Subject: Soft starter for our pump and fan cabinets

Hello,

We build control cabinets for pumps and fans. Direct starting shocks pipework and belts, so we need a soft starter for three-phase motors up to 7.5 kW at 400 V. The motors draw up to 16 A on mains of 200 to 480 V. A start takes four times that current for 10 s, ten times an hour. We expect to take 20,000 units a year.

The cabinets are closed, with air at up to 40 °C inside, so a unit may lose no more than 15 W while the motor runs. It goes upright on our drilled plates: four M6 screws, 152 mm apart across and 256 mm up. The room is 190 mm wide, 310 mm high and 170 mm deep. One fitter mounts it alone, so please stay under 3 kg.

Power wires are 1 to 10 mm², because some cable runs are long. There are up to ten control wires of 0.25 to 1.5 mm² with DIN 46228-4 ferrules, and a 24 V AC/DC control supply. When a unit is changed, the control wires must stay in their terminals and must not end up in the wrong place.

Our operators must not touch the settings, so we want to close them off with a seal wire. The status lights and the overload reset must stay in reach. Please leave room for two later options, a display and a fieldbus, each 70 x 50 x 10 mm.

It must meet IEC 60947-4-2 with 6 kV impulse withstand, and be finger-safe (IP20) from the front.

We can pay 110 euros each. You make control gear and know your own works: your moulds take at most three slides, and assembly is by hand with changing staff, so it must not be possible to connect an internal lead to the wrong phase.

Regards,
Purchasing, cabinet division

**Design reasoning**

**Where the heat goes**

I design for 18 A, which leaves some margin over the 16 A asked, and so for 72 A during a start. Six thyristors, an antiparallel pair in each phase, raise the voltage. They drop about 1 V, so left in circuit at 16 A they would lose roughly 3 x 0.9 x 16 = 43 W. The limit is 15 W. Contacts must therefore bridge them once the motor is up to speed.

A three-pole contactor could do that, and at 45 mm wide it would even fit beside a 124 mm heat sink. But it brings arc chutes and six more power connections made by hand. Here the thyristors carry the current whenever the contacts move, so nothing needs an arc chute. Three relays soldered to a board do the job, and the price decides for them.

The sink now only has to store starts. Each thyristor module loses about 65 W at 72 A, so a start puts in 3 x 65 x 10 = 1950 J. The sink is a 124 x 7.5 mm plate with ten fins 28 mm high, 176 mm long. That is about 0.70 kg of aluminium, or 630 J/K, and it warms by about 3 K per start. Ten starts an hour average 5.4 W, so no fan is needed. The fins stand upright between grilles at top and bottom. A 95 °C sensor on the sink trips the unit.

**Stacking it into 170 mm of depth**

The two boards cover about 360 cm². Laid flat beside the sink in the 190 mm width, they would have a strip of some 60 x 225 mm, or 135 cm². So everything is stacked from the plate outwards: sink face at 45 mm, modules to 75, copper bars to 77, power board at 87, partition at 116, control board at 123, settings deck at 145, front at 152. The relays are 25.2 mm high and end about 2 mm under the partition, which keeps the mains away from the controls.

Mains enters at the top and the motor leaves at the bottom. Control wires connect at the front of a column on the left.

**Bars, posts and power clamps**

The phases lie 50 mm apart on the sink but 14.5 mm apart at the terminals. Cranked copper bars of 10 x 2 mm make the change. Their weakest section is beside a 5.5 mm hole: 4.5 x 2 = 9 mm², or 2 A/mm² at 18 A. Each load bar passes through a current transformer, for the current limit and the overload protection.

The relays connect through six copper posts, which sit under the screws that the module terminals need anyway. The posts go through the board, so the screws squeeze metal and not FR4, which would creep and loosen the joint. They hold the board 10 mm off the bars. With 2 mm solder pins, 8 mm of air remains; 6 kV impulse asks for 5.5 mm. The line bars rise 5.5 mm from the board's upper edge; at 3 mm, copper at that edge would be 2.5 mm too close. Bar, post and board can shift by 0.25 + 0.25 + 0.1 = 0.6 mm in their holes, so the layout keeps copper 1 mm back from the edge. Above the three middle module screws, head and washer leave only 8 - 4.9 = 3.1 mm. A pin 10 mm from the screw's axis is 5.2 mm to the side of the head, and so √(3.1² + 5.2²) = 6.1 mm away. Within those 10 mm the board's layout therefore carries only the potential of that phase's line bar. The model leaves out the boards' copper.

At each power terminal a folded steel cage pulls the wire against the back of the bar. It opens 5.5 mm, and a fine-stranded 10 mm² wire is about 5 mm across. An M4 screw at 2.5 N·m pulls with about 2.5 / (0.2 x 0.004) = 3100 N, so the cages are case-hardened.

**Control wires that stay put**

Twelve spring clamps sit in two six-pole plugs. A push with a screwdriver opens a clamp. To change the unit, the fitter lifts the plugs out with their wires in. A key on each plug, 0.5 mm longer than the blades, sits in a different place on each, so a swapped plug stops before a blade enters.

**Settings behind a seal**

A loose screwed cover would seal as well, but it gets lost. I use one door on ten moulded pins, snapped into clips and opening to 99°. Its catch lets go at a pull. A seal wire passes under two bridges in the door and through an eye on the deck. A raised panel with six lights and the reset button shows through a window in the door. Behind the door are six dials and two bays, 12 mm deep, for the options.

**Making 20,000 a year**

The volume pays for moulds and dies. The base carries the terminals and the sink, so it is glass-filled PA6, with 2.5 mm walls and hollow towers under the screws. Two slides form its grilles. The front housing is PC-ABS. It has vents at top, bottom and right only, because those already use the three slides. The door and transformer case need one slide each; the other mouldings open and shut without any.

The bars are pierced, cranked and cut off in a die. The cages and clamp springs are stamped and bent, and the posts are cold headed. The sink is sawn from extrusion, then faced, drilled and tapped in one set-up.

I buy the thyristor modules, relays, potentiometers, reset switch, blade sockets, lead plugs, sensor and screws.

**Order of assembly**

1. Pot the transformers in their case, on a jig with a keyed socket at each cup, so that no coil ends up in another phase's cup. Push each gate lead's spades onto its module, then screw modules, sensor and case to the sink.
2. Thread the load bars up through the transformers, fit the line bars, then the power board with its posts. Plug in the gate leads and fit the cages.
3. Lower this stack into the base and screw it down. Plug in the other leads. Each gate lead, and each transformer lead once it sits in its clip, is only long enough for its own phase's socket. The plugs of the transformer and sensor leads also have four different keys.
4. Fit the earth bar, terminal blocks, partition, control board and socket header, then plug the free end of the power board's ribbon cable into the control board.
5. Fit the front housing with four snaps and two screws, then the plugs and the door.

**Check against the brief**

- Room: met, 170 x 275 x 152.5 mm over the pushers in the plugs. That leaves 17.5 mm in front for the control wires to bend.
- Mass: met by my tally of 2.3 to 2.7 kg; to be weighed.
- Plate: met, 152 x 256 mm. The lower two fixings are slots open at the bottom, so one fitter sets the unit down over two started screws.
- Motor and starts: sized for 18 A and 72 A. The modules block 1600 V, against a peak of 480 x √2 = 679 V; the relays and the voltage sensing are still to be proved from 200 to 480 V. The heating of the power board's copper, the sink's temperature and the 24 V AC/DC supply are to be tested. The control firmware is still to be written.
- Running loss: about 10 W estimated, to be tested at 40 °C.
- Power wires: not shown for 10 mm². The entry is 5.3 mm at its narrowest point, against 5.1 mm for the thickest wire, but the bar can sink 0.2 mm onto its props and use up the difference. Entry and cage must open further, by a sum that includes the moulding tolerances.
- Control wires: twelve places for ten. Clamping of 0.25 to 1.5 mm² in crimped ferrules is to be tested. Changing units with the wires in, and no swapping: met. Wire pull is a weak spot: friction alone holds an estimated 10 to 15 N, where IEC 60947-1 asks for 40 N on 1.5 mm², and the rest depends on the spring tip's bite. The spring needs more force or a sharper tip, and then a pull test.
- Seal, lights and reset: lights and reset met. The seal holds the free side of the door; whether the hinge clips can be prised open with the seal unbroken is to be tested.
- Options: met. The smaller bay is 81 x 54 mm at its floor.
- IEC 60947-4-2 and 6 kV: to be tested.
- IP20: to be tested. With the plugs in, the grille slots are 8 mm wide and the cable duct 11.5 mm, against a 12 mm finger.
- Slides and leads: slides met, at most three; leads missed, because of the gate spades. Leads are keyed by length, the transformer leads only while they sit in their clips: a loose one reaches other sockets, so the keys in the plugs keep it out of them. A gate lead's spades also reach the next module, so they are pushed on before the modules go onto the sink. Only the order of work ensures that, and the model's order still fits the gate leads after the power board. A holder that keeps a lead's four spades at the module's spacing has to be worked out. Within a phase, the gate spades are told apart by colour, so the final test must catch a swap.
- Price: not costed; parts, labour and the tools' share have yet to be added up against the 110 euros. The relays, the missing fan, the stamped clamps and the single set-up on the sink serve it.

Two points stay open until you answer. After a short circuit behind ordinary fuses the thyristors are lost; only semiconductor fuses would save them. Will you fit these, or replace the unit? And the starter does not isolate the motor, so the cabinet needs a switch upstream. Do your cabinets have one?

The model that follows does not yet have the holder for the gate spades. It holds up release: until it is made, a gate lead can land on the wrong phase.

design.py (build123d, millimetres) builds the pieces and their assembly, and ends with product, the parts list, where each made piece names the folder of its shop programs. Its other words: bodies: what moves as one, the first standing still; joins: how the copies of a body hold; joints: a tree, each at 0 in the pose drawn; after: joints that move first; holds_by: the pair that keeps a setting, or hand, or load; stops: copies that meet at the end of a range; couples: gears, screws, belts and cables; springs: their two ends; order: each copy with the way it comes from, and how far; show: about six seconds of the product at work; stands: false if it is held, hung or bolted down; mounted: what a wall, door or bench holds; in_place: wound, tied or threaded where it sits; limbs: a latch, tab or flap that bends as part of its piece; yearly: how many are made in a year; spec: the ratings, loads, sizes and flows of such a product; tools: tool points with their payload; harnesses: wires and cables with their ends, holds and runs, cut to length. Part 1 of 2:

FILE: design.py
"""Three-phase soft starter with internal bypass, 18 A, 200 to 480 V, 24 V control supply.

Sizes are in the panel's frame: X to the right, Y up from the middle, Z out of the cabinet's plate.
"""
from math import cos, radians, sin, tan

from build123d import *


WIDTH, HEIGHT, DEPTH = 170, 275, 152
SIDE, END, SEAM = WIDTH / 2, 113.5, 100
DRAFT, PLAY, CORNER = 0.5, 0.2, 1.5
SLOPE = tan(radians(DRAFT))

# Base
BASE_WALL, LIP = 2.5, 2
FLANGE, FIX_X, FIX_Y, FIX_D = 10, 76, 128, 6.6  # M6 panel screws, ISO 273 medium
GRILLE_PITCH, GRILLE_W, GRILLE_COUNT = 11, 8, 15
GRILLE_ROWS, CORNER_CELL = [(11, 35), (39, 62), (66, 93)], 84
TOWER_D, BOSS_D, BOSS_H, PILOT = 15, 8, 13, 2.8  # for 3.5 thread-forming screws

# Front housing
WALL, DECK, BAY_FLOOR, SCREW_SEAT = 2.2, 145, 133, 130
COLUMN_X, COLUMN_R, FRAME_Y = -40.5, 12, 106
VENT_PITCH, VENT_W = 6, 3
END_VENTS, END_VENT_ROWS = [-64 + VENT_PITCH * i for i in range(25)], [(106, 126), (130, 149)]
SIDE_VENTS, SIDE_VENT_ROWS = [8.5 + VENT_PITCH * i for i in range(15)], [(109, 124), (127, 142)]
DUCT_X, DUCT_Z, BREAK_OUT = (-81.5, -70), (110, 147), (57, 81.5)
PANEL_X, PANEL_Y, PANEL_Z = (3.5, 47.5), 15.5, 150
LEDS, LED_Y, PIPE = [7, 12, 17, 25.5, 30.5, 35.5], 11, 2.4
BUTTON, BUTTON_D, BUTTON_STROKE = (42, 10), 5, 0.3
DIALS, DIAL_D, DIAL_TURN = [(-10 + 16 * i, -28) for i in range(6)], 9.5, 270
BAYS = [((-22, 78), (36, 99)), ((-4, 78), (-99, -44))]  # for a display and a fieldbus module
BAY_SOCKETS, HOUSING_SCREWS = [(50, 44), (50, -52)], [(28, 80), (36, -80)]

# Door
DOOR_WALL, KNUCKLE_R, HINGE_X = 2, 4, -35.5
HINGE_Z = DEPTH - KNUCKLE_R
TROUGH = HINGE_Z - KNUCKLE_R - PLAY
HINGES, SLIT = [35.5 * i + s * 6.3 for i in range(-2, 3) for s in (-1, 1)], 2.4
PIN_D, CLIP_W, CLIP_GAP = 3, 1.6, 3.8
DOOR_SWING, STOP_PAD = 99, 0.3
BAND_X, BAND_Y, BAND_FLOOR, BAND_EDGE, BAND_CROWN = -24, (-32, 28), 26, 148.2, 150.5
CUT_OUT_X, CUT_OUT_Y = [-22.5, -6, 62, 79.5], [36, 70.5, 99]
LABEL_X, LABEL_Y, GRIP = (13, 35), (-100, -91), 23
SEAL_X, SEAL_W, SEAL_Y = 66, 7.5, 15.5
CATCH_X, CATCH_W, CATCH_T, CATCH_BEND, STRIKE = 81.5, 10, 1.5, 4.7, 134

# Power terminals
POLE_PITCH, BLOCK_W, BLOCK_Z, CLAMP_Y, TOOL_HOLE = 14.5, 45.5, (87, 123), 125, 7.4
BLOCK_WALL, ROOF, KEEPER, ENTRY_W, ARCH_TOP = 2, 135.5, 3.2, 5.4, 112
POLES = [-POLE_PITCH, 0, POLE_PITCH]
CAGE_W, CAGE_Y, CAGE_T, CAGE_R, CAGE_OPEN, CAGE_LAP = 12, (-7.5, 4.5), 2, 1, 5.5, 0.05  # for 10 mm2 at 2.5 Nm
MOUTH, GUARD_W, GUARD_H, CLAMP_SCREW = 130, 5, 6.5, 12  # at the mouth the bar's lip and the cage's guard curve apart
BAR_LIP_W, BAR_LIP_H, BAR_LIP_R = 7.6, 6.5, 1.6

# Power stack
PHASES = [-50, 0, 50]
SINK_W, SINK_L, SINK_T, SINK_Z = 124, 176, 7.5, 45
FINS, FIN_H, FIN_ROOT, FIN_TIP = [s * x for x in (5, 15, 35, 45, 55) for s in (-1, 1)], 28, 2.4, 1.5
MODULE_Y, MODULE_H, MODULE_FOOT, MODULE_HOLES = 35, 30, 3, (-40, 40)  # module 20: 93 x 20, two 6.3 holes at 80
LOAD_STUD, LINK_STUD, LINE_STUD = 10, 30, 50
GATE_X, GATE_TABS, GATE_Z = 8, (37, 43), 22
BAR_W, BAR_T, BAR_R, TONGUE_W, JOG_Y = 10, 2, 2, 6.5, 96
BAR_LOW, BAR_HIGH, BAR_END = SINK_Z + MODULE_H, 101, MOUTH + BAR_LIP_R + BAR_T
LINE_BAR = dict(holes=[LINK_STUD, LINE_STUD], riser=63.5)  # 5.5 of air to the power board's edge
LOAD_BAR = dict(holes=[-LOAD_STUD], riser=82)
BAR_NOSE, WASHER_T, BOARD_T = 6, 1.2, 1.6
POST_D, POST_BORE, POST_H, COLLAR_D, COLLAR_T = 10, 5.5, 10, 12, 2  # 8 of air stay between the bars and the board's pins
CT_Y, CT_DEPTH, CT_WALL, CT_FOOT = -62, 14, 1.5, 3
CT_WINDOW, CT_TUBE, CT_CUP = 10.8, 13.2, 25  # CT window on the 10 x 2 bar
CT_CORE, CT_CORE_H, CT_BUILD = (16.5, 21.5), 8, 1
CT_Z = BAR_LOW + BAR_T / 2
SINK_SCREWS = [(x, y) for x in (-25, 25) for y in (-82, 82)]
MODULE_SCREWS = [(x, MODULE_Y + y) for x in PHASES for y in MODULE_HOLES]
POSTS = [(x, y) for x in PHASES for y in (LOAD_STUD, LINE_STUD)]
CT_SCREWS, SENSOR, EARTH = [(-25, -70), (25, -70)], (40, -40), (-40, -82)
EARTH_W, EARTH_T, EARTH_REACH, SMALL_WASHER_T = 12, 4, 42, 1

# Boards and partition
POWER_Z, PARTITION_Z, PARTITION_T, CONTROL_Z = BAR_LOW + BAR_T + POST_H, 116, 2, 123
POWER_TOP, CONTROL_TOP = POWER_Z + BOARD_T, CONTROL_Z + BOARD_T
RIBBON_X, BOARD_EDGE = -25, -60
POWER_BOARD, CONTROL_BOARD = ((-76, 76), (BOARD_EDGE, 58)), ((-79, 79), (BOARD_EDGE, 56))
POWER_SCREWS = [(-71, -54), (71, -54)]
PARTITION_SCREWS = [(x, y) for x in (-68, 68) for y in (-96, 96)]
HEADER_SCREWS = [(-62, 50), (-62, -50)]
CONTROL_SCREWS = [(-62, 0), (8, -46), (70, -46), (54, 24), *HEADER_SCREWS]
SNAPS, SNAP_Y, SNAP_Z, BARB_W = [END_VENTS[2], END_VENTS[19]], 110.9, END_VENT_ROWS[0][0] + 0.3, 2.2
BARRIERS, PROP_X, BOARD_PILOT, PILOT_FLOOR = (-27.5, 22.5), 79.9, 2.3, 113.4
RELAY_AT, RELAY_H, CROSS_RIBS = (-22, 18), 25.2, (-25, 11)  # the bypass relays stand beside the ribs, 2 under the partition
TOWERS = [(SINK_SCREWS, SINK_Z - SINK_T), (POWER_SCREWS, POWER_Z), (PARTITION_SCREWS, PARTITION_Z)]
RIBBON = ["TEMP", "VREF", "CT3", "CT2", "CT1", "GND", "ZC3", "ZC2", "ZC1", "FIRE3", "FIRE2", "FIRE1", "BYPASS", "GND", "+12V", "+12V"]
GATE_SOCKET, CT_SOCKETS, SENSOR_SOCKET = (17, 53), [(-61, -55), (14, -55), (36, -55)], (62, -47)
CT_TAILS, LEAD_Z, LEAD_D = (-9.5, 9.5, -9.5), 106, 2.6
POT_H, SHAFT_D, SHAFT_FLAT, SHAFT_TOP, DIAL_GRIP, DIAL_FLANGE = 6.8, 6, 1.5, 15, 6.5, (7.9, 9.1)
SWITCH_H, STEM_D, STEM_TOP, BUTTON_GRIP = 3.6, 3.5, 13, 4

# Control plugs, about the middle of the pushers' row on the front face
PLUG_X, PLUG_PITCH, WAY_PITCH = -58, 45.5, 7
PLUGS = [PLUG_PITCH / 2, -PLUG_PITCH / 2]
WAYS = [WAY_PITCH * (2.5 - i) for i in range(6)]
PLUG_SIDES, PLUG_L, LATCH_X, LATCH_W = (-8, 8), 44.8, 12.2, 1.6
PUSHER_W, PUSHER_L, WIRE_ENTRY = 3.5, 4.5, (2.7, 6.9)
PLUG_FACE, PLUG_DEPTH, PLUG_BACK, CHAMBER_X, CHAMBER_W = 3, 16, 1.5, (-6.8, 2), 6
ENTRY_DEPTH, THROAT, POCKET_W = 6.8, 7.8, 3.9  # for DIN 46228-4 ferrules to 1.5 mm2, 8 or 10 long
BLADE_X, BLADE_T, BLADE_W, BLADE_HEAD, BLADE_TIP = 5.9, 0.8, 2.8, 3.6, 25  # DIN 46244 tab 2.8 x 0.8
LEAF_T, LEAF_W, LEAF_R, LEAF_ANGLE, LEAF_AT = 0.5, 5.5, 2.2, 45, (-4, -6)  # 14 N on 0.5 mm2, 19 N on 1.5 mm2
LEAF_TIP, LEAF_TAPER, NOSE_X, PUSH = 3.5, (-1.2, 0.7), 1.2, 2
LATCH_TOP, LATCH_RAMP, PRY_LIP, PRY_X, PRY_W = -1.8, 1, 2.5, 6.8, 1.8
BAFFLE_X, BAFFLE_SLOT, BAFFLE_DEPTH = 3, 1.3, 6
KEY_X, KEYS, SOCKET_X, SOCKET_W, SOCKET_H = -4, (10, -10), BLADE_X + BLADE_T / 2, 3, 8.2
HEADER_H, HEADER_WALL, HEADER_LUG = DEPTH - PLUG_DEPTH - PLUG_BACK - CONTROL_TOP, 1.5, 1.2

CUT = Mode.SUBTRACT
ENDS = [Rot(0, 0, 0), Rot(0, 0, 180)]
UPWARD = Plane((0, 0, 0), x_dir=(-1, 0, 0), z_dir=(0, 1, 0))


def span(size, middle=0):
    return middle - size / 2, middle + size / 2


def grown(limits, by):
    return limits[0] - by, limits[1] + by


def pad(x, y, z, r=0, draft=DRAFT, on=Plane.XY, mode=Mode.ADD):
    """A rectangle drawn at z[0] and extruded to z[1], narrowing by the draft."""
    with BuildPart(mode=Mode.PRIVATE) as feature:
        with BuildSketch() as sketch:
            Rectangle(x[1] - x[0], y[1] - y[0])
            if r:
                fillet(sketch.vertices(), r)
        extrude(amount=abs(z[1] - z[0]), taper=draft)
    add(on.location * Location((sum(x) / 2, sum(y) / 2, z[0]), (180 * (z[1] < z[0]), 0, 0)) * feature.part, mode=mode)


def block(x, y, z, r=0, on=Plane.XY, mode=Mode.ADD):
    pad(x, y, z, r, 0, on, mode)


def peg(d, z, draft=0, on=Plane.XY, mode=Mode.ADD):
    """A circle drawn at z[0] and extruded to z[1], narrowing by the draft."""
    height = abs(z[1] - z[0])
    solid = Solid.make_cone(d / 2, d / 2 - height * tan(radians(draft)), height) if draft else Solid.make_cylinder(d / 2, height)
    add(on.location * Location((0, 0, z[0]), (180 * (z[1] < z[0]), 0, 0)) * solid, mode=mode)


def prism(corners, on, limits, mode=Mode.ADD):
    """An outline of corners (u, v) or (u, v, radius), extruded between two offsets of a plane."""
    with BuildPart(mode=Mode.PRIVATE) as feature:
        with BuildSketch(on.offset(limits[0])) as sketch:
            Polygon(*[c[:2] for c in corners], align=None)
            for u, v, radius in (c for c in corners if len(c) == 3):
                fillet(sketch.vertices().sort_by_distance((u, v))[0], radius)
        extrude(amount=limits[1] - limits[0], dir=on.z_dir)
    add(feature.part, mode=mode)


def holes(places, d, z):
    with Locations(*places):
        peg(d, z, mode=CUT)


def barb(face, root, tip, ramp=0):
    """Outline of a snap's barb on the face of an arm that runs from root to tip. With a ramp it lets go at a pull."""
    run, crest = root - tip, tip - ramp
    return [(face - 0.5, tip), (face + 0.9, crest), (face + 0.9, crest + 0.06 * run), (face + 0.1, tip + 0.4 * run), (face, root), (face - 0.5, root)]


def base_room():
    with BuildPart() as room:
        pad(span(WIDTH - 2 * BASE_WALL), span(2 * (END - BASE_WALL)), (SEAM + LIP, BASE_WALL), r=2)
    return room.part


def cage_seat():
    """Two posts that guide a cage, prop its bar on both sides of the screw and back the phase barriers."""
    floor, top, (inner, outer) = BLOCK_Z[0] - PLAY - 1, BAR_HIGH + BAR_T, [CLAMP_Y + y for y in grown(CAGE_Y, 0.25)]
    under, beyond, side = BAR_HIGH - PLAY, BAR_END + PLAY, ENTRY_W / 2
    with BuildPart() as seat:
        pad(span(CAGE_W), (outer, ROOF), (floor, top))
        pad(span(GUARD_W + 0.9), (CLAMP_Y, BAR_END), (top, floor), mode=CUT)  # the guard's channel
        prism([(CLAMP_Y, under), (beyond, under, BAR_LIP_R + BAR_T + PLAY), (beyond, top + 4), (CLAMP_Y, top + 4)], Plane.YZ, span(BAR_LIP_W + 0.6), CUT)
        pad(span(ENTRY_W), (BAR_HIGH - CAGE_OPEN + PLAY, top + 4), (MOUTH, ROOF), r=1.5, draft=-1, on=UPWARD, mode=CUT)
        pad(grown((-side, side), 0.8), (BAR_HIGH - CAGE_OPEN - 0.6, top + 4), (ROOF, ROOF - 1), r=2.3, draft=45, on=UPWARD, mode=CUT)  # the wire's funnel
        pad(span(CAGE_W), (inner - BLOCK_WALL, inner), (floor, under))  # stops the wire
    return seat.part


def make_base():
    back = SIDE - (SEAM - FLANGE) * SLOPE
    buttress = BLOCK_Z[0] - PLAY
    with BuildPart() as base:
        pad((-back, back), span(HEIGHT), (FLANGE, 0), r=3)
        with Locations(*ENDS):  # the flanges thin toward their tips
            prism([(END - LIP, FLANGE), (END - LIP + 30, FLANGE - 30 * SLOPE), (END + 30, FLANGE + 1)], Plane.YZ, span(WIDTH), CUT)
        pad(span(WIDTH), (-END, END), (SEAM, 0), r=CORNER)
        block(span(WIDTH - BASE_WALL - PLAY), span(2 * END - BASE_WALL - PLAY), (SEAM, SEAM + LIP), r=CORNER)
        add(base_room(), mode=CUT)
        with Locations(*ENDS):
            with GridLocations(27.7, 0, 6, 1):  # the flanges are cored from behind
                pad(span(26), (END, HEIGHT / 2 - BASE_WALL), (0, FLANGE - 3), r=1, mode=CUT)
            with GridLocations(2 * FIX_X, 0, 2, 1):
                pad(span(FIX_D + 3.6), (FIX_Y - 6, HEIGHT / 2 - 1), (FLANGE - 2, 0), r=3)
                pad(span(1.8), (END - 1, FIX_Y), (FLANGE - 2, 0))
            for x in (GRILLE_PITCH * (i - GRILLE_COUNT // 2) for i in range(GRILLE_COUNT)):
                if abs(x) > BLOCK_W / 2:
                    low, high = GRILLE_ROWS[2]
                    pad(span(GRILLE_W, x), (low, CORNER_CELL if abs(x) > FIX_X else high), (END + 1, END - 4), r=0.5, on=UPWARD, mode=CUT)
            with GridLocations(GRILLE_PITCH, 0, GRILLE_COUNT, 1):
                for row in GRILLE_ROWS[:2]:
                    pad(span(GRILLE_W), row, (END + 1, END - 4), r=0.5, on=UPWARD, mode=CUT)
            # Seat of the terminal block: gussets, back wall, plinth, and a wire entry at each pole
            with GridLocations(POLE_PITCH, 0, 4, 1):
                pad(span(1.8), (GRILLE_ROWS[2][0] - 2, buttress - 1), (END - 1, ROOF), on=UPWARD)
            prism([(END, GRILLE_ROWS[1][1]), (ROOF + 1, buttress - BASE_WALL), (ROOF + 1, GRILLE_ROWS[1][1])], Plane.YZ, span(BLOCK_W + 2), CUT)
            pad(span(BLOCK_W), (buttress - BASE_WALL, buttress), (END - 1, ROOF), on=UPWARD)
            pad(span(BLOCK_W - 1), (END - 1, END + 0.3), (buttress - 1, SEAM))
            with GridLocations(POLE_PITCH, 0, 3, 1):
                add(cage_seat())
            block(span(BLOCK_W + 2 * PLAY), (END - 4, END + 1), (SEAM, SEAM + LIP), mode=CUT)
        with GridLocations(2 * FIX_X, 0, 2, 1):
            with Locations((0, FIX_Y)):
                peg(FIX_D + 0.2, (0, FLANGE), DRAFT, mode=CUT)
                pad(span(FIX_D + 4), (FIX_D / 2 + 1.8, HEIGHT / 2 - BASE_WALL - FIX_Y), (0, FLANGE - 3), mode=CUT)
            pad(span(FIX_D + 0.2), (-HEIGHT, 1 + FIX_D / 2 - FIX_Y), (0, FLANGE), r=FIX_D / 2, mode=CUT)
        with Locations((EARTH[0], 1.75 - END, SINK_Z)):  # a frame in the grille keeps the earth bar from turning
            block(span(2 * GRILLE_PITCH, 1.5), span(2), grown((0, EARTH_T), 3.5))
            block(span(EARTH_W + 2 * PLAY), span(6), grown((0, EARTH_T), 0.5), mode=CUT)
        with Locations(*[(x, y) for x in (-PROP_X, PROP_X) for y in CROSS_RIBS]):  # ribs that carry the partition behind the controls
            pad(span(7.6), span(3.4), (BASE_WALL, SEAM + LIP))
            pad(span(4.4), span(1.6), (SEAM + LIP, PARTITION_Z))
        # Hollow towers under the heat sink, the power board and the partition
        for places, top in TOWERS:
            with Locations(*places):
                peg(TOWER_D, (BASE_WALL, top - BOSS_H), DRAFT)
                peg(BOSS_D, (top - BOSS_H, top), DRAFT)
                peg(TOWER_D - 4, (0, top - BOSS_H - 2), DRAFT, mode=CUT)
                peg(PILOT, (top, top - BOSS_H - 3), DRAFT, mode=CUT)
    return base.part


def housing_form(inset):
    """The front housing's outside, or with its wall as inset the room inside."""
    with BuildPart() as form:
        pad(span(WIDTH - 2 * inset), span(2 * (END - inset)), (SEAM, DEPTH - inset))
        fillet(form.edges().group_by(Axis.Z)[-1].sort_by(Axis.X)[0], COLUMN_R - inset)
        fillet([e for e in form.edges() if abs(e.center().Y) > FRAME_Y and e.center().Z > SEAM + 1], 0.5 if inset else CORNER)
        frame = grown((-FRAME_Y, FRAME_Y), inset)
        pad((COLUMN_X - inset, WIDTH), frame, (DEPTH, DECK - inset), mode=CUT)
        pad(grown((COLUMN_X, HINGE_X + 5), inset), frame, (DEPTH, TROUGH - inset), mode=CUT)
        for x, y in BAYS:
            pad(grown(x, inset), grown(y, inset), (DECK, BAY_FLOOR - inset), r=2 + inset, draft=1, mode=CUT)
        with Locations(*HOUSING_SCREWS):
            peg(8.5 + 2 * inset, (BAY_FLOOR, SCREW_SEAT - inset), 1, mode=CUT)
        pad(grown(PANEL_X, -inset), grown((-PANEL_Y, PANEL_Y), -inset), (DECK - inset, PANEL_Z - inset), r=0.5)
    return form.part


def make_front_housing():
    face, deck = (DEPTH + 1, DEPTH - 4), (DECK + 1, DECK - WALL)
    pin, root = PIN_D / 2, CLIP_GAP / 2
    mouth = [(root, TROUGH), (pin + 0.1, HINGE_Z + 0.7), (pin - 0.25, HINGE_Z + 1.1), (pin - 0.25, HINGE_Z + 1.8), (pin + 0.2, HINGE_Z + 3)]
    jaw = mouth + [(pin + 2, HINGE_Z + 3), (9, DECK), (9, TROUGH)]
    arm = [(-x, z) for x, z in mouth + [(pin + 1.1, HINGE_Z + 3), (root + 1, TROUGH)]]
    with BuildPart() as housing:
        add(housing_form(0))
        add(housing_form(WALL), mode=CUT)
        block(span(WIDTH - WALL), span(2 * END - WALL), (SEAM, SEAM + LIP + PLAY), r=1, mode=CUT)
        with Locations(*[(x, y) for x in END_VENTS for y in (-END, END)]):
            for row in END_VENT_ROWS:
                block(span(VENT_W), span(7), row, mode=CUT)
        with Locations(*[(SIDE, y) for y in SIDE_VENTS]):
            for row in SIDE_VENT_ROWS:
                block(span(7), span(VENT_W), row, mode=CUT)
        with Locations(*ENDS):
            block(span(BLOCK_W + 2 * PLAY), span(7, END), (SEAM, BLOCK_Z[1] + PLAY), mode=CUT)
        block(DUCT_X, DUCT_Z, span(7, -END), r=5.5, on=Plane.XZ, mode=CUT)
        with Locations(*[(x, 0) for x in BREAK_OUT]):
            block(span(1.2), (-END, -FRAME_Y + 1), (DEPTH, DEPTH - 1.2), mode=CUT)
        # Column: the opening for the control plugs, their latch notches and the slits between the places
        plugs = PLUGS[0] + PLUG_L / 2 + PLAY
        with Locations((PLUG_X, 0)):
            block((PLUG_SIDES[0] - PLAY / 2, PLUG_SIDES[1] + PLAY), (-plugs, plugs), face, mode=CUT)
            for notch in ((-plugs, 2.8 - plugs), span(5), (plugs - 2.8, plugs)):
                block((0, LATCH_X + PLAY / 2), notch, face, mode=CUT)
            with GridLocations(0, PLUG_PITCH, 1, 5):
                block((-17, PLUG_SIDES[0]), span(1.2), face, mode=CUT)
        with Locations(*[(x, LED_Y) for x in LEDS]):
            block(span(PIPE + PLAY), span(PIPE + PLAY), (PANEL_Z, PANEL_Z - WALL), mode=CUT)
        holes([BUTTON], BUTTON_D + 0.5, (PANEL_Z, PANEL_Z - WALL))
        # Behind the door: dial holes with their ticks, socket windows, slots for the modules' hooks and screw holes
        holes(DIALS, DIAL_D + 1, deck)
        with Locations(*DIALS), PolarLocations(DIAL_D / 2 + 2, 7, 90 - DIAL_TURN / 2, DIAL_TURN, endpoint=True):
            block(span(1.6), span(0.6), (DECK, DECK - 0.3), mode=CUT)
        with Locations(*BAY_SOCKETS):
            block(span(13), span(5), (BAY_FLOOR, BAY_FLOOR - WALL), mode=CUT)
        with Locations(*[(end, sum(y) / 2) for x, y in BAYS for end in grown(x, -3)]):
            block(span(3), span(10), (BAY_FLOOR, BAY_FLOOR - WALL), mode=CUT)
        holes(HOUSING_SCREWS, 4.3, (SCREW_SEAT, SCREW_SEAT - WALL))
        # Hinge clips: over a window, a springy arm and a stiff jaw that takes the load of the door's stop
        with Locations(*[(HINGE_X, y) for y in HINGES]):
            block((-root, root), span(CLIP_W + 1), (TROUGH, TROUGH - WALL), mode=CUT)
            for side in (jaw, arm):
                prism(side, Plane.XZ, span(CLIP_W))
        with Locations(*[(COLUMN_X, y) for y in HINGES]):  # the open door stops on a pad at each knuckle
            pad((-1, STOP_PAD + (DEPTH - TROUGH) * SLOPE), span(SLIT + 4), (TROUGH, DEPTH))
        with Locations((SEAL_X, 0)):  # eye for a seal wire
            pad(span(6), span(2), (DECK, PANEL_Z))
        seal_eye_window(CUT)
        # Funnel whose lower edge takes the door's catch
        pad((CATCH_X - 5, CATCH_X + 2), span(CATCH_W + 6), (DECK - WALL, STRIKE))
        catch_funnel(CUT)
    return housing.part


def seal_eye_window(mode=Mode.ADD):
    pad(span(3, SEAL_X), span(3), (DECK - WALL, PANEL_Z - 1.5), draft=3, mode=mode)


def catch_funnel(mode):
    pad((CATCH_X - 3.5, CATCH_X + 0.9), span(CATCH_W + 3), (DECK, STRIKE), draft=4, mode=mode)


def door_form(inset):
    """The door's outside, or with its wall as inset the room behind it."""
    with BuildPart() as form:
        pad(grown((HINGE_X - KNUCKLE_R, SIDE - 0.4), -inset), span(2 * (FRAME_Y - 0.5 - inset)), (HINGE_Z, DEPTH - inset))
        fillet(form.edges().group_by(Axis.Z)[-1].sort_by(Axis.X)[0], KNUCKLE_R - inset - 0.1)
        fillet(form.edges().group_by(Axis.Z)[-1].sort_by(Axis.X)[-1], 0.5 if inset else CORNER)
        with BuildSketch(Plane.YZ.offset(BAND_X - inset)):
            with BuildLine():
                floor, (low, high) = BAND_FLOOR + inset / 2, grown(BAND_Y, inset / 2)
                crown = ThreePointArc((-floor, BAND_EDGE - inset), (0, BAND_CROWN - inset), (floor, BAND_EDGE - inset))
                Polyline(crown @ 1, (high, DEPTH - inset), (high, DEPTH + 1), (low, DEPTH + 1), (low, DEPTH - inset), crown @ 0)
            make_face()
        band = extrude(amount=SIDE - 0.4 - BAND_X + inset, dir=(1, 0, 0), mode=CUT)
    return form.part, band


def make_door():
    edge, half = SIDE - 0.4, FRAME_Y - 0.5
    (outside, band), (room, band_back) = door_form(0), door_form(DOOR_WALL)
    groove = (DEPTH, DEPTH - 0.3)
    with BuildPart() as knuckle:
        peg(2 * KNUCKLE_R - 0.2, span(10), on=Plane.XZ)
        block((0, KNUCKLE_R), span(10), (0, KNUCKLE_R))
        pad(span(10), span(SLIT + 3), (KNUCKLE_R - 1, -KNUCKLE_R), draft=1, mode=Mode.INTERSECT)
        with GridLocations(0, SLIT + 1.45, 1, 2):  # ribs lead the stop's load into the plate
            pad((0, 32), span(1.2), (KNUCKLE_R - DOOR_WALL + 0.5, -2.4), draft=1)
    with BuildPart() as door:
        add(band_back)
        split(bisect_by=Plane.XY.offset(HINGE_Z), keep=Keep.BOTTOM)
        add(outside)
        add(room, mode=CUT)
        for skirt in ((-half, -GRIP), (GRIP, half)):
            block((edge - DOOR_WALL, edge), skirt, (HINGE_Z, DECK))
        block(grown(PANEL_X, 0.8), grown((-PANEL_Y, PANEL_Y), 0.8), (DEPTH, DECK), r=0.8, mode=CUT)
        with Locations(*[(HINGE_X, y, HINGE_Z) for y in HINGES]):
            add(knuckle.part)
            for z in (-5, 5):
                pad(span(10), span(SLIT), (z, 0), draft=1, mode=CUT)
            peg(PIN_D, span(SLIT), on=Plane.XZ)
        add(band, mode=CUT)
        # Lines along which the installer cuts out a display's window, and the seat of a marker tag
        for x in CUT_OUT_X:
            block(span(0.8, x), grown((CUT_OUT_Y[0], CUT_OUT_Y[-1]), 0.4), groove, mode=CUT)
        for y in CUT_OUT_Y:
            block((CUT_OUT_X[0], CUT_OUT_X[-1]), span(0.8, y), groove, mode=CUT)
        block(LABEL_X, LABEL_Y, groove, mode=CUT)
        for x in grown(LABEL_X, -0.5):
            block(span(1, x), grown(LABEL_Y, -1.5), (DEPTH, HINGE_Z), mode=CUT)
        # Channel for the seal wire: two ramps lead under two bridges to the housing's eye
        with Locations((SEAL_X, 0)):
            block(span(SEAL_W), span(5), (DEPTH, DECK), mode=CUT)
            with Locations(*ENDS):
                prism([(6.3, HINGE_Z + 1), (6.4, DECK + 0.5), (7.5, DECK + 0.5), (SEAL_Y + 1, HINGE_Z - 0.5), (SEAL_Y + 1, HINGE_Z + 1)], Plane.YZ, span(SEAL_W + 3))
                seal_ramp(CUT)
        # Catch: a tongue whose barb has a ramp on both sides
        block((CATCH_X - CATCH_T, edge - 1), span(CATCH_W), (HINGE_Z + 1, HINGE_Z))
        pad((CATCH_X - CATCH_T, CATCH_X), span(CATCH_W), (HINGE_Z, STRIKE - 3))
        prism([(CATCH_X - 0.3, STRIKE + 0.35), (CATCH_X + 1, STRIKE - 0.7), (CATCH_X + 1, STRIKE - 1), (CATCH_X - 0.3, STRIKE - 3)], Plane.XZ, span(CATCH_W - 2))
    return door.part


def seal_ramp(mode):
    prism([(6, DEPTH), (6.3, DECK), (7.5, DECK), (7.6, HINGE_Z - 0.8), (SEAL_Y, BAND_CROWN - 1), (SEAL_Y, DEPTH)], Plane.YZ, span(SEAL_W), mode)


def make_terminal_block():
    back, front = BLOCK_Z
    inner, foot, shelf, over_bar = front - BLOCK_WALL, END - 5.5, CLAMP_Y + CAGE_Y[0] - 0.3, BAR_HIGH + BAR_T + PLAY
    with BuildPart() as terminal:
        block(span(BLOCK_W), (foot, ROOF), (inner, front))
        with GridLocations(POLE_PITCH, 0, 4, 1):  # side walls and phase barriers
            pad(span(BLOCK_WALL), (END + 0.5, HEIGHT / 2), (inner, back))
            pad(span(BLOCK_WALL), (foot, END + 2), (inner, SEAM))
            block(span(BLOCK_WALL), (ROOF, HEIGHT / 2), (inner, front))
        prism([(ROOF - 1.5, front), (HEIGHT / 2, inner), (HEIGHT / 2, front)], Plane.YZ, span(BLOCK_W), CUT)  # bevel along the front edge
        pad(span(BLOCK_W - 1), (BAR_END + PLAY, ROOF), (inner, over_bar))
        pad(span(BLOCK_W - 1), (shelf - BLOCK_WALL, shelf), (inner, over_bar))  # shelf under the cages
        pad(span(BLOCK_W + 5), (foot, END - BASE_WALL - PLAY), (inner, over_bar))  # foot inside the housings
        with Locations(*[(x, CLAMP_Y) for x in POLES]):
            peg(TOOL_HOLE + 2.6, (inner, inner - KEEPER), DRAFT)  # keeps the screw captive
            peg(TOOL_HOLE, (front, inner - KEEPER), 3, mode=CUT)
        with Locations(*[(x, ROOF) for x in POLES]):  # the entry's arch is open as far as the bar's lip stands behind it
            block(span(ENTRY_W), (SEAM, ARCH_TOP), (-0.7, 1), r=2, on=UPWARD, mode=CUT)
            block(span(ENTRY_W - 0.4), (SEAM, BAR_HIGH + BAR_LIP_H), (-3, 1), r=2, on=UPWARD, mode=CUT)
    return terminal.part


def make_clamp_cage():
    """One strip folded round the bar; its lapped ends carry the M4 thread, and a guard shuts the entry behind its floor. The origin lies on the bar's face."""
    t, r, big = CAGE_T, CAGE_R, CAGE_R + CAGE_T
    out, inside, floor, lap, guard = CAGE_W / 2, CAGE_W / 2 - t, -BAR_T - CAGE_OPEN, t + CAGE_LAP, MOUTH - CLAMP_Y + r
    with BuildPart() as cage:
        prism([(inside - r, 0), (-inside, 0, r), (-inside, floor, r), (inside, floor, r), (inside, lap, r), (-inside, lap), (-inside, lap + t),
               (out, lap + t, big), (out, floor - t, big), (-out, floor - t, big), (-out, t, big), (inside - r, t)], Plane.XZ, (-CAGE_Y[1], -CAGE_Y[0]))
        prism([(0, floor), (guard + t, floor, big), (guard + t, floor - GUARD_H), (guard, floor - GUARD_H), (guard, floor - t, r), (0, floor - t)], Plane.YZ, span(GUARD_W))
        peg(4, (0, lap + t), mode=CUT)
    return cage.part


def bar_edges(jog, start):
    """A bar's left and right edge seen from the front, from the module to the terminal, which lies jog to the side."""
    for s in (-1, 1):
        turns = [JOG_Y + (-4 if s * jog > 0 else 4)] * 2 if jog else span(4, JOG_Y)
        side, tongue, lip = s * BAR_W / 2, jog + s * TONGUE_W / 2, jog + s * BAR_LIP_W / 2
        yield [(side, start), (side, turns[0], 2), (tongue, turns[1], 2), (tongue, MOUTH - 0.8, 0.5), (lip, MOUTH - 0.25, 0.5), (lip, BAR_END)]


def make_bar(jog, holes, riser):
    """A cranked copper bar, whose turned-up lip leads the wire into the cage. The origin lies on the module's terminal face."""
    start, rise, big = holes[0] - BAR_NOSE, BAR_HIGH - BAR_LOW, BAR_R + BAR_T
    lip = [(BAR_END, rise, BAR_LIP_R + BAR_T), (BAR_END, rise + BAR_LIP_H), (BAR_END - BAR_T, rise + BAR_LIP_H), (BAR_END - BAR_T, rise + BAR_T, BAR_LIP_R)]
    left, right = bar_edges(jog, start)
    with BuildPart() as bar:
        prism([(start, 0), (riser + BAR_T, 0, big), (riser + BAR_T, rise, BAR_R), *lip,
               (riser, rise + BAR_T, big), (riser, BAR_T, BAR_R), (start, BAR_T)], Plane.YZ, span(WIDTH))
        prism(right + left[::-1], Plane.XY, (-1, 2 * rise), Mode.INTERSECT)
        with Locations(*[(0, y) for y in holes]):
            peg(5.5, (0, BAR_T), mode=CUT)
    return bar.part


JOGS = [pole - phase for pole, phase in zip(POLES, PHASES)]


def make_line_bar(phase):
    return make_bar(JOGS[phase], **LINE_BAR)


def make_load_bar(phase):
    return make_bar(-JOGS[phase], **LOAD_BAR)


def make_ring(outside, bore, height):
    with BuildPart() as ring:
        peg(outside, (0, height))
        peg(bore, (0, height), mode=CUT)
    return ring.part


def make_contact_post():
    """Soldered through the power board under its collar, so that the screw clamps metal only."""
    shank = POST_H + BOARD_T
    with BuildPart() as post:
        peg(POST_D, (0, shank))
        peg(COLLAR_D, (shank, shank + COLLAR_T))
        peg(POST_BORE, (0, shank + COLLAR_T), mode=CUT)
    return post.part


def make_earth_bar():
    with BuildPart() as bar:
        block(span(EARTH_W), (-EARTH_REACH - BAR_NOSE, BAR_NOSE), (0, EARTH_T), r=2)
        holes([(0, 0)], 4.5, (0, EARTH_T))
        holes([(0, -EARTH_REACH)], 4, (0, EARTH_T))
    return bar.part


def sink_section(face=0):
    corners = [(SINK_W / 2, -SINK_T), (SINK_W / 2, face), (-SINK_W / 2, face), (-SINK_W / 2, -SINK_T)]
    for x in sorted(FINS):
        corners += [(x - FIN_ROOT / 2, -SINK_T, 1), (x - FIN_TIP / 2, -SINK_T - FIN_H, 0.5), (x + FIN_TIP / 2, -SINK_T - FIN_H, 0.5), (x + FIN_ROOT / 2, -SINK_T, 1)]
    return corners


def make_heat_sink():
    with BuildPart() as sink:
        prism(sink_section(), Plane.XZ, span(SINK_L))
        holes(MODULE_SCREWS, 5, (0, -SINK_T))  # sink 20: M5 at 80; the thermal paste is not drawn
        holes([*CT_SCREWS, SENSOR, EARTH], 4, (0, -SINK_T))
        holes(SINK_SCREWS, 4.2, (0, -SINK_T))
    return sink.part


def make_thyristor_module():
    with BuildPart() as module:
        block(span(20), span(93), (0, MODULE_FOOT))
        block(span(20), span(67), (MODULE_FOOT, MODULE_H - 1.5))
        holes([(0, y) for y in MODULE_HOLES], 6.3, (0, MODULE_FOOT))
        with Locations(*[(0, y - MODULE_Y) for y in (LOAD_STUD, LINK_STUD, LINE_STUD)]):
            block(span(12), span(11), (MODULE_H - 1.5, MODULE_H))
            peg(5, (MODULE_H, MODULE_H - 11), mode=CUT)
        with GridLocations(2 * GATE_X, 0, 2, 1):
            block(span(4), (33, 46.5), (MODULE_FOOT, GATE_Z))
            for y in GATE_TABS:
                block(span(BLADE_T), span(BLADE_W, y), (GATE_Z, GATE_Z + 7))
    return module.part


def make_transformer_case():
    """Three ring cups on one plate with a foot. The origin lies behind the middle cup."""
    drop = SINK_Z - CT_Z
    with BuildPart() as case:
        block(span(2 * PHASES[2] + 16), (drop, 0), (0, CT_WALL))
        with Locations(*[(x, LEAD_Z - CT_Z) for x, _ in CT_SOCKETS]):  # clips that keep the leads off the bars
            block(span(7), (CT_Z - LEAD_Z, 3), (0, CT_WALL), r=1)
            peg(LEAD_D, (0, CT_WALL), mode=CUT)
            block(span(LEAD_D - 1), (0, 3), (0, CT_WALL), mode=CUT)
        pad(span(2 * PHASES[2] + 16), (drop - 1, drop + CT_FOOT + 8 * SLOPE), (0, CT_DEPTH))
        split(bisect_by=UPWARD.offset(drop))
        with Locations(*[(x, 0) for x in PHASES]):
            pad(span(CT_WALL), (drop + 1, -CT_CUP / 2), (CT_WALL, CT_DEPTH - 2))
            peg(CT_CUP + 2 * CT_WALL + 0.5, (0, CT_DEPTH), 1)
            add(cup_room(), mode=CUT)
            peg(CT_WINDOW + 0.2, (0, CT_DEPTH), DRAFT, mode=CUT)
        with Locations(*[(x, drop, CT_Y - y) for x, y in CT_SCREWS]):
            peg(4.5, (0, CT_FOOT + 1), on=UPWARD, mode=CUT)
    return case.part


def cup_room():
    with BuildPart() as room:
        peg(CT_CUP, (CT_DEPTH, CT_WALL), DRAFT)
        peg(CT_TUBE, (CT_WALL, CT_DEPTH), DRAFT, mode=CUT)
    return room.part


def make_transformer_core():
    return make_ring(CT_CORE[1], CT_CORE[0], CT_CORE_H)


def winding_room():
    with BuildPart() as room:
        with BuildSketch(Plane.XZ), Locations((sum(CT_CORE) / 4, CT_CORE_H / 2 + CT_BUILD)):
            RectangleRounded((CT_CORE[1] - CT_CORE[0]) / 2 + 2 * CT_BUILD, CT_CORE_H + 2 * CT_BUILD, CT_BUILD)
        revolve()
    return room.part


def make_transformer_winding():
    with BuildPart() as winding:
        add(winding_room())
        with Locations((0, 0, CT_BUILD)):
            add(make_transformer_core(), mode=CUT)
        holes([(sum(CT_CORE) / 4, 0)], 1, (0, CT_BUILD))
    return winding.part


def make_transformer_potting():
    with BuildPart() as potting:
        add(cup_room())
        split(bisect_by=Plane.XY.offset(CT_DEPTH - 0.5), keep=Keep.BOTTOM)
        with Locations((0, 0, CT_WALL)):
            add(winding_room(), mode=CUT)
    return potting.part


def make_temperature_sensor():
    with BuildPart() as sensor:
        peg(8, (0, 1))
        block((0, 8), span(4.5), (0, 1))
        block((6, 16), span(4.5), (0, 4.5))
        peg(4.3, (0, 1), mode=CUT)
    return sensor.part


def make_power_board():
    with BuildPart() as board:
        block(*POWER_BOARD, (0, BOARD_T))
        holes(POSTS, POST_D + PLAY, (0, BOARD_T))
        holes(POWER_SCREWS, 4.3, (0, BOARD_T))
    return board.part


def make_control_board():
    with BuildPart() as board:
        block(*CONTROL_BOARD, (0, BOARD_T))
        holes(CONTROL_SCREWS, 3.2, (0, BOARD_T))
        holes([(x + lug, y - 0.5) for x, y in DIALS for lug in span(8.8)], 2, (0, BOARD_T))
    return board.part


def make_partition():
    top, duct = PARTITION_Z + PARTITION_T, (DUCT_X[0], DUCT_X[1] + 1)
    with BuildPart() as partition:
        block(span(WIDTH - 2 * WALL - 1.6), span(2 * (END - 6.5)), (PARTITION_Z, top), r=3)
        block(span(32, RIBBON_X), (BOARD_EDGE - 18, BOARD_EDGE + 2), (PARTITION_Z, top), r=2, mode=CUT)
        holes(PARTITION_SCREWS, 4, (PARTITION_Z, top))
        with Locations(*[(x, 0) for x in BARRIERS]):
            pad(span(1.6), (-34, 46), (PARTITION_Z, POWER_TOP + 3))
        with Locations(*[(0, y) for y in CROSS_RIBS]):
            pad(POWER_BOARD[0], span(1.4), (PARTITION_Z, PARTITION_Z - 11))
        # Under the cable duct: a finger guard, and an apron that shuts off the mains room
        pad(duct, span(1.6, FRAME_Y - 3), (top, DEPTH - COLUMN_R))
        block(duct, (FRAME_Y - 3, SNAP_Y), (PARTITION_Z, top))
        pad(duct, (SNAP_Y - 1.4, SNAP_Y), (PARTITION_Z, DUCT_Z[0] - 2))
        for places, d, pilot, seat in ((CONTROL_SCREWS, 6.5, BOARD_PILOT, CONTROL_Z), (HOUSING_SCREWS, BOSS_D, PILOT, SCREW_SEAT - WALL)):
            with Locations(*places):
                peg(d, (top, seat), DRAFT)
                peg(d, (PARTITION_Z, PILOT_FLOOR - 1.5), DRAFT)
                peg(pilot, (seat, PILOT_FLOOR), DRAFT, mode=CUT)
        with Locations(*[(x, 0) for x in SNAPS]), Locations(*ENDS):  # arms that catch in the housing's vent slots
            block(span(8), (FRAME_Y, SNAP_Y), (PARTITION_Z, top))
            pad(span(8), (SNAP_Y - 1.3, SNAP_Y), (PARTITION_Z, SNAP_Z))
            prism(barb(SNAP_Y, PARTITION_Z, SNAP_Z), Plane.YZ, span(BARB_W))
    return partition.part


def flatted(d, z, mode=Mode.ADD):
    """The potentiometer's 6 mm shaft end, 4.5 across its flat."""
    with BuildPart(mode=Mode.PRIVATE) as shaft:
        peg(d, z)
        block(span(d), (-d, (SHAFT_D - d) / 2 - SHAFT_FLAT), z, mode=CUT)
    add(shaft.part, mode=mode)


def make_potentiometer():
    with BuildPart() as body:
        block(span(9.8), (-6.5, 5.5), (0, POT_H))
        peg(SHAFT_D + 0.1, (1, POT_H), mode=CUT)
    return body.part


def make_potentiometer_shaft():
    with BuildPart() as shaft:
        peg(SHAFT_D, (1, SHAFT_TOP - 7))
        flatted(SHAFT_D, (SHAFT_TOP - 7, SHAFT_TOP))
    return shaft.part


def make_dial():
    top = DECK - PLAY - (CONTROL_TOP + SHAFT_TOP - DIAL_GRIP)
    with BuildPart() as dial:
        peg(DIAL_D + 2.5, DIAL_FLANGE)  # keeps the dial behind the deck
        for z in zip(DIAL_FLANGE, (0, top)):
            peg(DIAL_D, z, 1.5)
        fillet(dial.edges().sort_by(Axis.Z)[-1], 0.5)
        flatted(SHAFT_D + PLAY, (0, DIAL_GRIP), CUT)
        peg(3, (DIAL_GRIP, DIAL_FLANGE[1]), DRAFT, mode=CUT)
        peg(SHAFT_D + 0.8, (0, 0.4), 45, mode=CUT)
        prism([(-0.6, -3), (0.6, -3), (0.6, 1.5), (1.5, 1.5), (0, 3.8), (-1.5, 1.5), (-0.6, 1.5)], Plane.XY, (top - 1.2, top), CUT)  # arrow slot for a screwdriver
    return dial.part


def make_reset_switch():
    with BuildPart() as body:
        block(span(6), span(6), (0, SWITCH_H))
        peg(STEM_D + 0.1, (1, SWITCH_H), mode=CUT)
    return body.part


def make_switch_stem():
    with BuildPart() as stem:
        peg(STEM_D, (1 + BUTTON_STROKE, STEM_TOP))
    return stem.part


def make_reset_button():
    top = PANEL_Z + 1.2 - (CONTROL_TOP + STEM_TOP - BUTTON_GRIP)
    with BuildPart() as button:
        peg(BUTTON_D + 0.3, (0, top), DRAFT)
        fillet(button.edges().sort_by(Axis.Z)[-1], 1)
        peg(BUTTON_D + 1.4, (0, top - WALL - 1.8), DRAFT)  # its shoulder stays behind the panel
        peg(STEM_D + PLAY, (0, BUTTON_GRIP), mode=CUT)
        peg(STEM_D + 0.8, (0, 0.4), 45, mode=CUT)
        peg(2.4, (BUTTON_GRIP, top - 1.5), DRAFT, mode=CUT)
    return button.part


def make_light_guide():
    """A comb of six light pipes, lying flat; y = 0 is the panel's face."""
    with BuildPart() as guide:
        block((LEDS[0], LEDS[-1]), (-WALL - 2, -WALL), span(PIPE))
        with Locations(*[(x, 0) for x in LEDS]):
            block(span(PIPE), (CONTROL_TOP + 1.6 - PANEL_Z, 0), span(PIPE))
    return guide.part


def make_plug_body():
    back = -PLUG_DEPTH
    with BuildPart() as body:
        pad(PLUG_SIDES, span(PLUG_L), (back, 0))
        block(WIRE_ENTRY, span(5 * WAY_PITCH + PUSHER_L), (0, -1.5), mode=CUT)
        with Locations(*[(0, y) for y in WAYS]):
            # The spring's chamber narrows to the wire's pocket, and the pusher slides on the step between them
            pad(CHAMBER_X, span(CHAMBER_W), (back, -PLUG_FACE), mode=CUT)
            pad((0, BLADE_X + BLADE_T + PLAY / 2), span(POCKET_W), (back, -THROAT), mode=CUT)
            for z, draft in (((0, -ENTRY_DEPTH), DRAFT), ((-ENTRY_DEPTH, -THROAT), 45)):  # wire entry and its funnel
                pad(grown(WIRE_ENTRY, z[0] * SLOPE), grown(span(PUSHER_L), z[0] * SLOPE), z, draft=draft, mode=CUT)
            block(span(PUSHER_W + PLAY), span(PUSHER_L + PLAY), (0, -PLUG_FACE), mode=CUT)
            holes([(-PUSHER_W / 2, 0)], 4, (0, -2))  # guide for the screwdriver
            block(span(1.6, PLUG_SIDES[0]), span(PUSHER_L), (0, -2.2), mode=CUT)
        with GridLocations(0, WAY_PITCH, 1, 5):  # slots for the baffles
            pad((BAFFLE_X - PLAY, LATCH_X), span(BAFFLE_SLOT), (back, back + BAFFLE_DEPTH), mode=CUT)
        with GridLocations(0, PLUG_L, 1, 2):  # a screwdriver in the column's notch lifts the plug by these lips
            pad((PRY_X, LATCH_X), span(2 * PRY_W), (back, -PRY_LIP), mode=CUT)
    return body.part


def make_plug_back(plug):
    top, back = -PLUG_DEPTH, -PLUG_DEPTH - PLUG_BACK
    with BuildPart() as lid:
        block(PLUG_SIDES, span(PLUG_L), (back, top))
        pad(span(1.8, KEY_X), span(4, KEYS[plug]), (back, -BLADE_TIP - 0.5), draft=2)  # coding key, longer than the blades
        with Locations(*[(0, y) for y in WAYS]):
            block(span(BLADE_T + PLAY, SOCKET_X), span(BLADE_W + PLAY), (back, top), mode=CUT)
            pad(span(2.4, LEAF_AT[0] - 0.4), span(LEAF_TIP), (top, LEAF_AT[1] + 0.5))  # keeps the spring upright and leaves its standing leg room to flex
            with GridLocations(0, LEAF_TIP + 1.2, 1, 2):  # stops under the pusher's nose
                pad((0.6, 1.8), span(1.1), (top, leaf_z(NOSE_X) - PUSH))
        with GridLocations(0, WAY_PITCH, 1, 5):  # baffles lengthen the creepage between the blades
            pad((BAFFLE_X, PLUG_SIDES[1]), span(1), (top, top + BAFFLE_DEPTH / 2))
        with GridLocations(0, PLUG_L - LATCH_W, 1, 2):  # ramped latches behind the column's face
            block((0, LATCH_X), span(LATCH_W), (back, top))
            pad((LATCH_X - LATCH_W, LATCH_X), span(LATCH_W), (top, LATCH_TOP))
            prism(barb(LATCH_X, top, LATCH_TOP, LATCH_RAMP), Plane.XZ, span(LATCH_W - 0.4))
    return lid.part


def make_socket_header():
    """Shrouds the blade sockets, leads the blades into them and seats the plugs. The origin lies on the board, under the pushers' row"""
    room = HEADER_H - HEADER_WALL
    with BuildPart() as header:
        pad(grown(PLUG_SIDES, 1.2), span(2 * PLUG_PITCH), (0, HEADER_H))
        with Locations(*[(x - PLUG_X, y) for x, y in HEADER_SCREWS]):
            block(span(8), span(10), (0, HEADER_LUG), r=0.4)
            peg(3.4, (0, HEADER_LUG), mode=CUT)
        pad((PLUG_SIDES[0] + 0.3, SOCKET_X - SOCKET_W), span(2 * (PLUG_PITCH - HEADER_WALL)), (0, room), mode=CUT)
        pad(span(SOCKET_W + 0.3, SOCKET_X), span(3.4), (0, room), mode=CUT)
        with Locations(*[(SOCKET_X, y) for y in CONTROL_WAYS]):
            pad(span(SOCKET_W + 0.3), span(BLADE_W + 1.3), (0, room), mode=CUT)
            pad(span(BLADE_T + 2), span(BLADE_W + 2), (HEADER_H, room), draft=28, mode=CUT)
        with Locations(*[(KEY_X, y + key) for y, key in zip(PLUGS, KEYS)]):
            pad(span(3.4), span(5.6), (HEADER_H, room), draft=15, mode=CUT)
    return header.part


def leaf_z(x, radius=LEAF_R + LEAF_T):
    """Height at x of the clamp spring's sloping leg: its upper face, or with LEAF_R its lower one."""
    return LEAF_AT[1] + radius / cos(radians(LEAF_ANGLE)) - (x - LEAF_AT[0]) * tan(radians(LEAF_ANGLE))


def make_clamp_spring():
    outer, inner = LEAF_AT[0] - LEAF_R - LEAF_T, LEAF_AT[0] - LEAF_R
    heel = BLADE_X - LEAF_T * sin(radians(LEAF_ANGLE))
    half = [(x, w / 2) for x, w in zip((outer, *LEAF_TAPER, BLADE_X), (LEAF_W, LEAF_W, LEAF_TIP, LEAF_TIP))]
    with BuildPart() as spring:
        prism([(outer, -PLUG_DEPTH), (inner, -PLUG_DEPTH), (inner, leaf_z(inner, LEAF_R), LEAF_R), (heel, leaf_z(heel, LEAF_R)),
               (BLADE_X, leaf_z(BLADE_X)), (outer, leaf_z(outer), LEAF_R + LEAF_T)], Plane.XZ, span(LEAF_W))
        prism(half + [(x, -y) for x, y in half[::-1]], Plane.XY, (-PLUG_DEPTH, 0), Mode.INTERSECT)
    return spring.part


def make_pusher():
    side, nose = PUSHER_W / 2, leaf_z(NOSE_X)
    with BuildPart() as pusher:
        pad(span(PUSHER_W), span(LEAF_W), (-PLUG_FACE, nose))
        pad(span(PUSHER_W), span(PUSHER_L), (-PLUG_FACE, 0.5))
        block(span(1), span(PUSHER_L), (0.5, 0), mode=CUT)
        prism([(NOSE_X, nose), (-0.3, -PLUG_FACE), (-side, -1), (-side, nose)], Plane.XZ, span(CHAMBER_W), CUT)  # clears the spring's bend
    return pusher.part


def blade_outline():
    half = [(BLADE_W / 2, -BLADE_TIP, 0.8), (BLADE_W / 2, -PLUG_DEPTH, 0.1), (BLADE_HEAD / 2, -PLUG_DEPTH, 0.1), (BLADE_HEAD / 2, -THROAT - 0.1, 0.4)]
    return half + [(-x, y, r) for x, y, r in half[::-1]]


def make_contact_blade():
    with BuildPart() as blade:
        prism(blade_outline(), Plane.YZ, (0, BLADE_T))
    return blade.part


def make_blade_socket():
    with BuildPart() as socket:
        block(span(SOCKET_W), span(BLADE_W + 1), (0, SOCKET_H))
        block(span(BLADE_T), span(BLADE_W + 0.3), (1.5, SOCKET_H), mode=CUT)
    return socket.part


def make_screw(d, length):
    """Pan head with a cross recess: ISO 7045, or thread-forming in 2.9 and 3.5. The dome is a cone"""
    head, high = {2.9: (5.5, 2.4), 3.5: (6.6, 2.9), 4: (8, 3.1), 5: (9.5, 3.7)}[d]
    tip, point = (0.1 * d, 0.8 * d) if d < 4 else (0.38 * d, 0.12 * d)
    with BuildPart() as screw:
        with BuildSketch(Plane.XZ):
            Polygon((0, high), (0, -length), (tip, -length), (d / 2, point - length), (d / 2, 0), (head / 2, 0), (head / 2, 0.6 * high), (0.3 * head, high), align=None)
        revolve()
        with Locations(Rot(0, 0, 0), Rot(0, 0, 90)):
            prism([(-d / 2, high), (0, 0.3 * high), (d / 2, high)], Plane.XZ, span(d / 4), CUT)
    return screw.part


UPRIGHT = Location((0, 0, HEIGHT / 2), (90, 0, 0))
OUT, IN, UP, DOWN, RIGHT = [0, -1, 0], [0, 1, 0], [0, 0, 1], [0, 0, -1], [1, 0, 0]
CLAMPS = [(x, y) for y in (CLAMP_Y, -CLAMP_Y) for x in POLES]
CONTROL_WAYS = [plug + way for plug in PLUGS for way in WAYS]


def at(x=0, y=0, z=0, turn=(0, 0, 0)):
    return UPRIGHT * Location((x, y, z), turn)


def point(x, y, z):
    return [x, -z, y + HEIGHT / 2]


def copies(name, last, first=1):
    return [f"{name}-{n}" for n in range(first, last + 1)]

if __name__ == "__main__":
    module, post, cage, terminal = make_thyristor_module(), make_contact_post(), make_clamp_cage(), make_terminal_block()
    core, winding, potting = make_transformer_core(), make_transformer_winding(), make_transformer_potting()
    pot, shaft, dial, socket = make_potentiometer(), make_potentiometer_shaft(), make_dial(), make_blade_socket()
    plug_body, pusher, spring, blade = make_plug_body(), make_pusher(), make_clamp_spring(), make_contact_blade()
    washer, small_washer = make_ring(11, 5.3, WASHER_T), make_ring(9, 4.3, SMALL_WASHER_T)  # conical washers, pressed flat
    module_screw, post_screw = make_screw(5, 12), make_screw(5, 25)
    clamp_screw, sink_screw, housing_screw, board_screw = make_screw(4, CLAMP_SCREW), make_screw(4, 12), make_screw(3.5, 16), make_screw(2.9, 9.5)
    short_joints = [(*p, SINK_Z + MODULE_FOOT) for p in MODULE_SCREWS] + [(x, LINK_STUD, BAR_LOW + BAR_T) for x in PHASES]
    long_joints = [(*p, POWER_TOP + COLLAR_T) for p in POSTS]
    sink_joints = [(*p, SINK_Z + CT_FOOT) for p in CT_SCREWS] + [(*SENSOR, SINK_Z + 1), (*EARTH, SINK_Z + EARTH_T)]
    levels = [(SINK_SCREWS, SINK_Z), (POWER_SCREWS, POWER_TOP), (PARTITION_SCREWS, PARTITION_Z + PARTITION_T), (HOUSING_SCREWS, SCREW_SEAT)]
    downward = (90, 0, 0)
    assembly = Compound(children=[
        at() * make_base(),  # Base-1
        at() * make_front_housing(),  # Front housing-1
        at() * make_door(),  # Door-1
        at() * make_partition(),  # Partition-1
        at(z=SINK_Z) * make_heat_sink(),  # Heat sink-1
        *[at(x, MODULE_Y, SINK_Z) * module for x in PHASES],  # Thyristor module
        at(*SENSOR, SINK_Z) * make_temperature_sensor(),  # Temperature sensor-1
        at(*EARTH, SINK_Z) * make_earth_bar(),  # Earth bar-1
        at(EARTH[0], EARTH[1] - EARTH_REACH, SINK_Z + EARTH_T) * small_washer,  # Earth washer-1
        at(EARTH[0], EARTH[1] - EARTH_REACH, SINK_Z + EARTH_T + SMALL_WASHER_T) * make_screw(4, 8),  # Earth screw-1
        at(PHASES[0], 0, BAR_LOW) * make_line_bar(0),  # Line bar L1-1
        at(PHASES[1], 0, BAR_LOW) * make_line_bar(1),  # Line bar L2-1
        at(PHASES[2], 0, BAR_LOW) * make_line_bar(2),  # Line bar L3-1
        at(PHASES[0], 0, BAR_LOW) * ENDS[1] * make_load_bar(0),  # Load bar T1-1
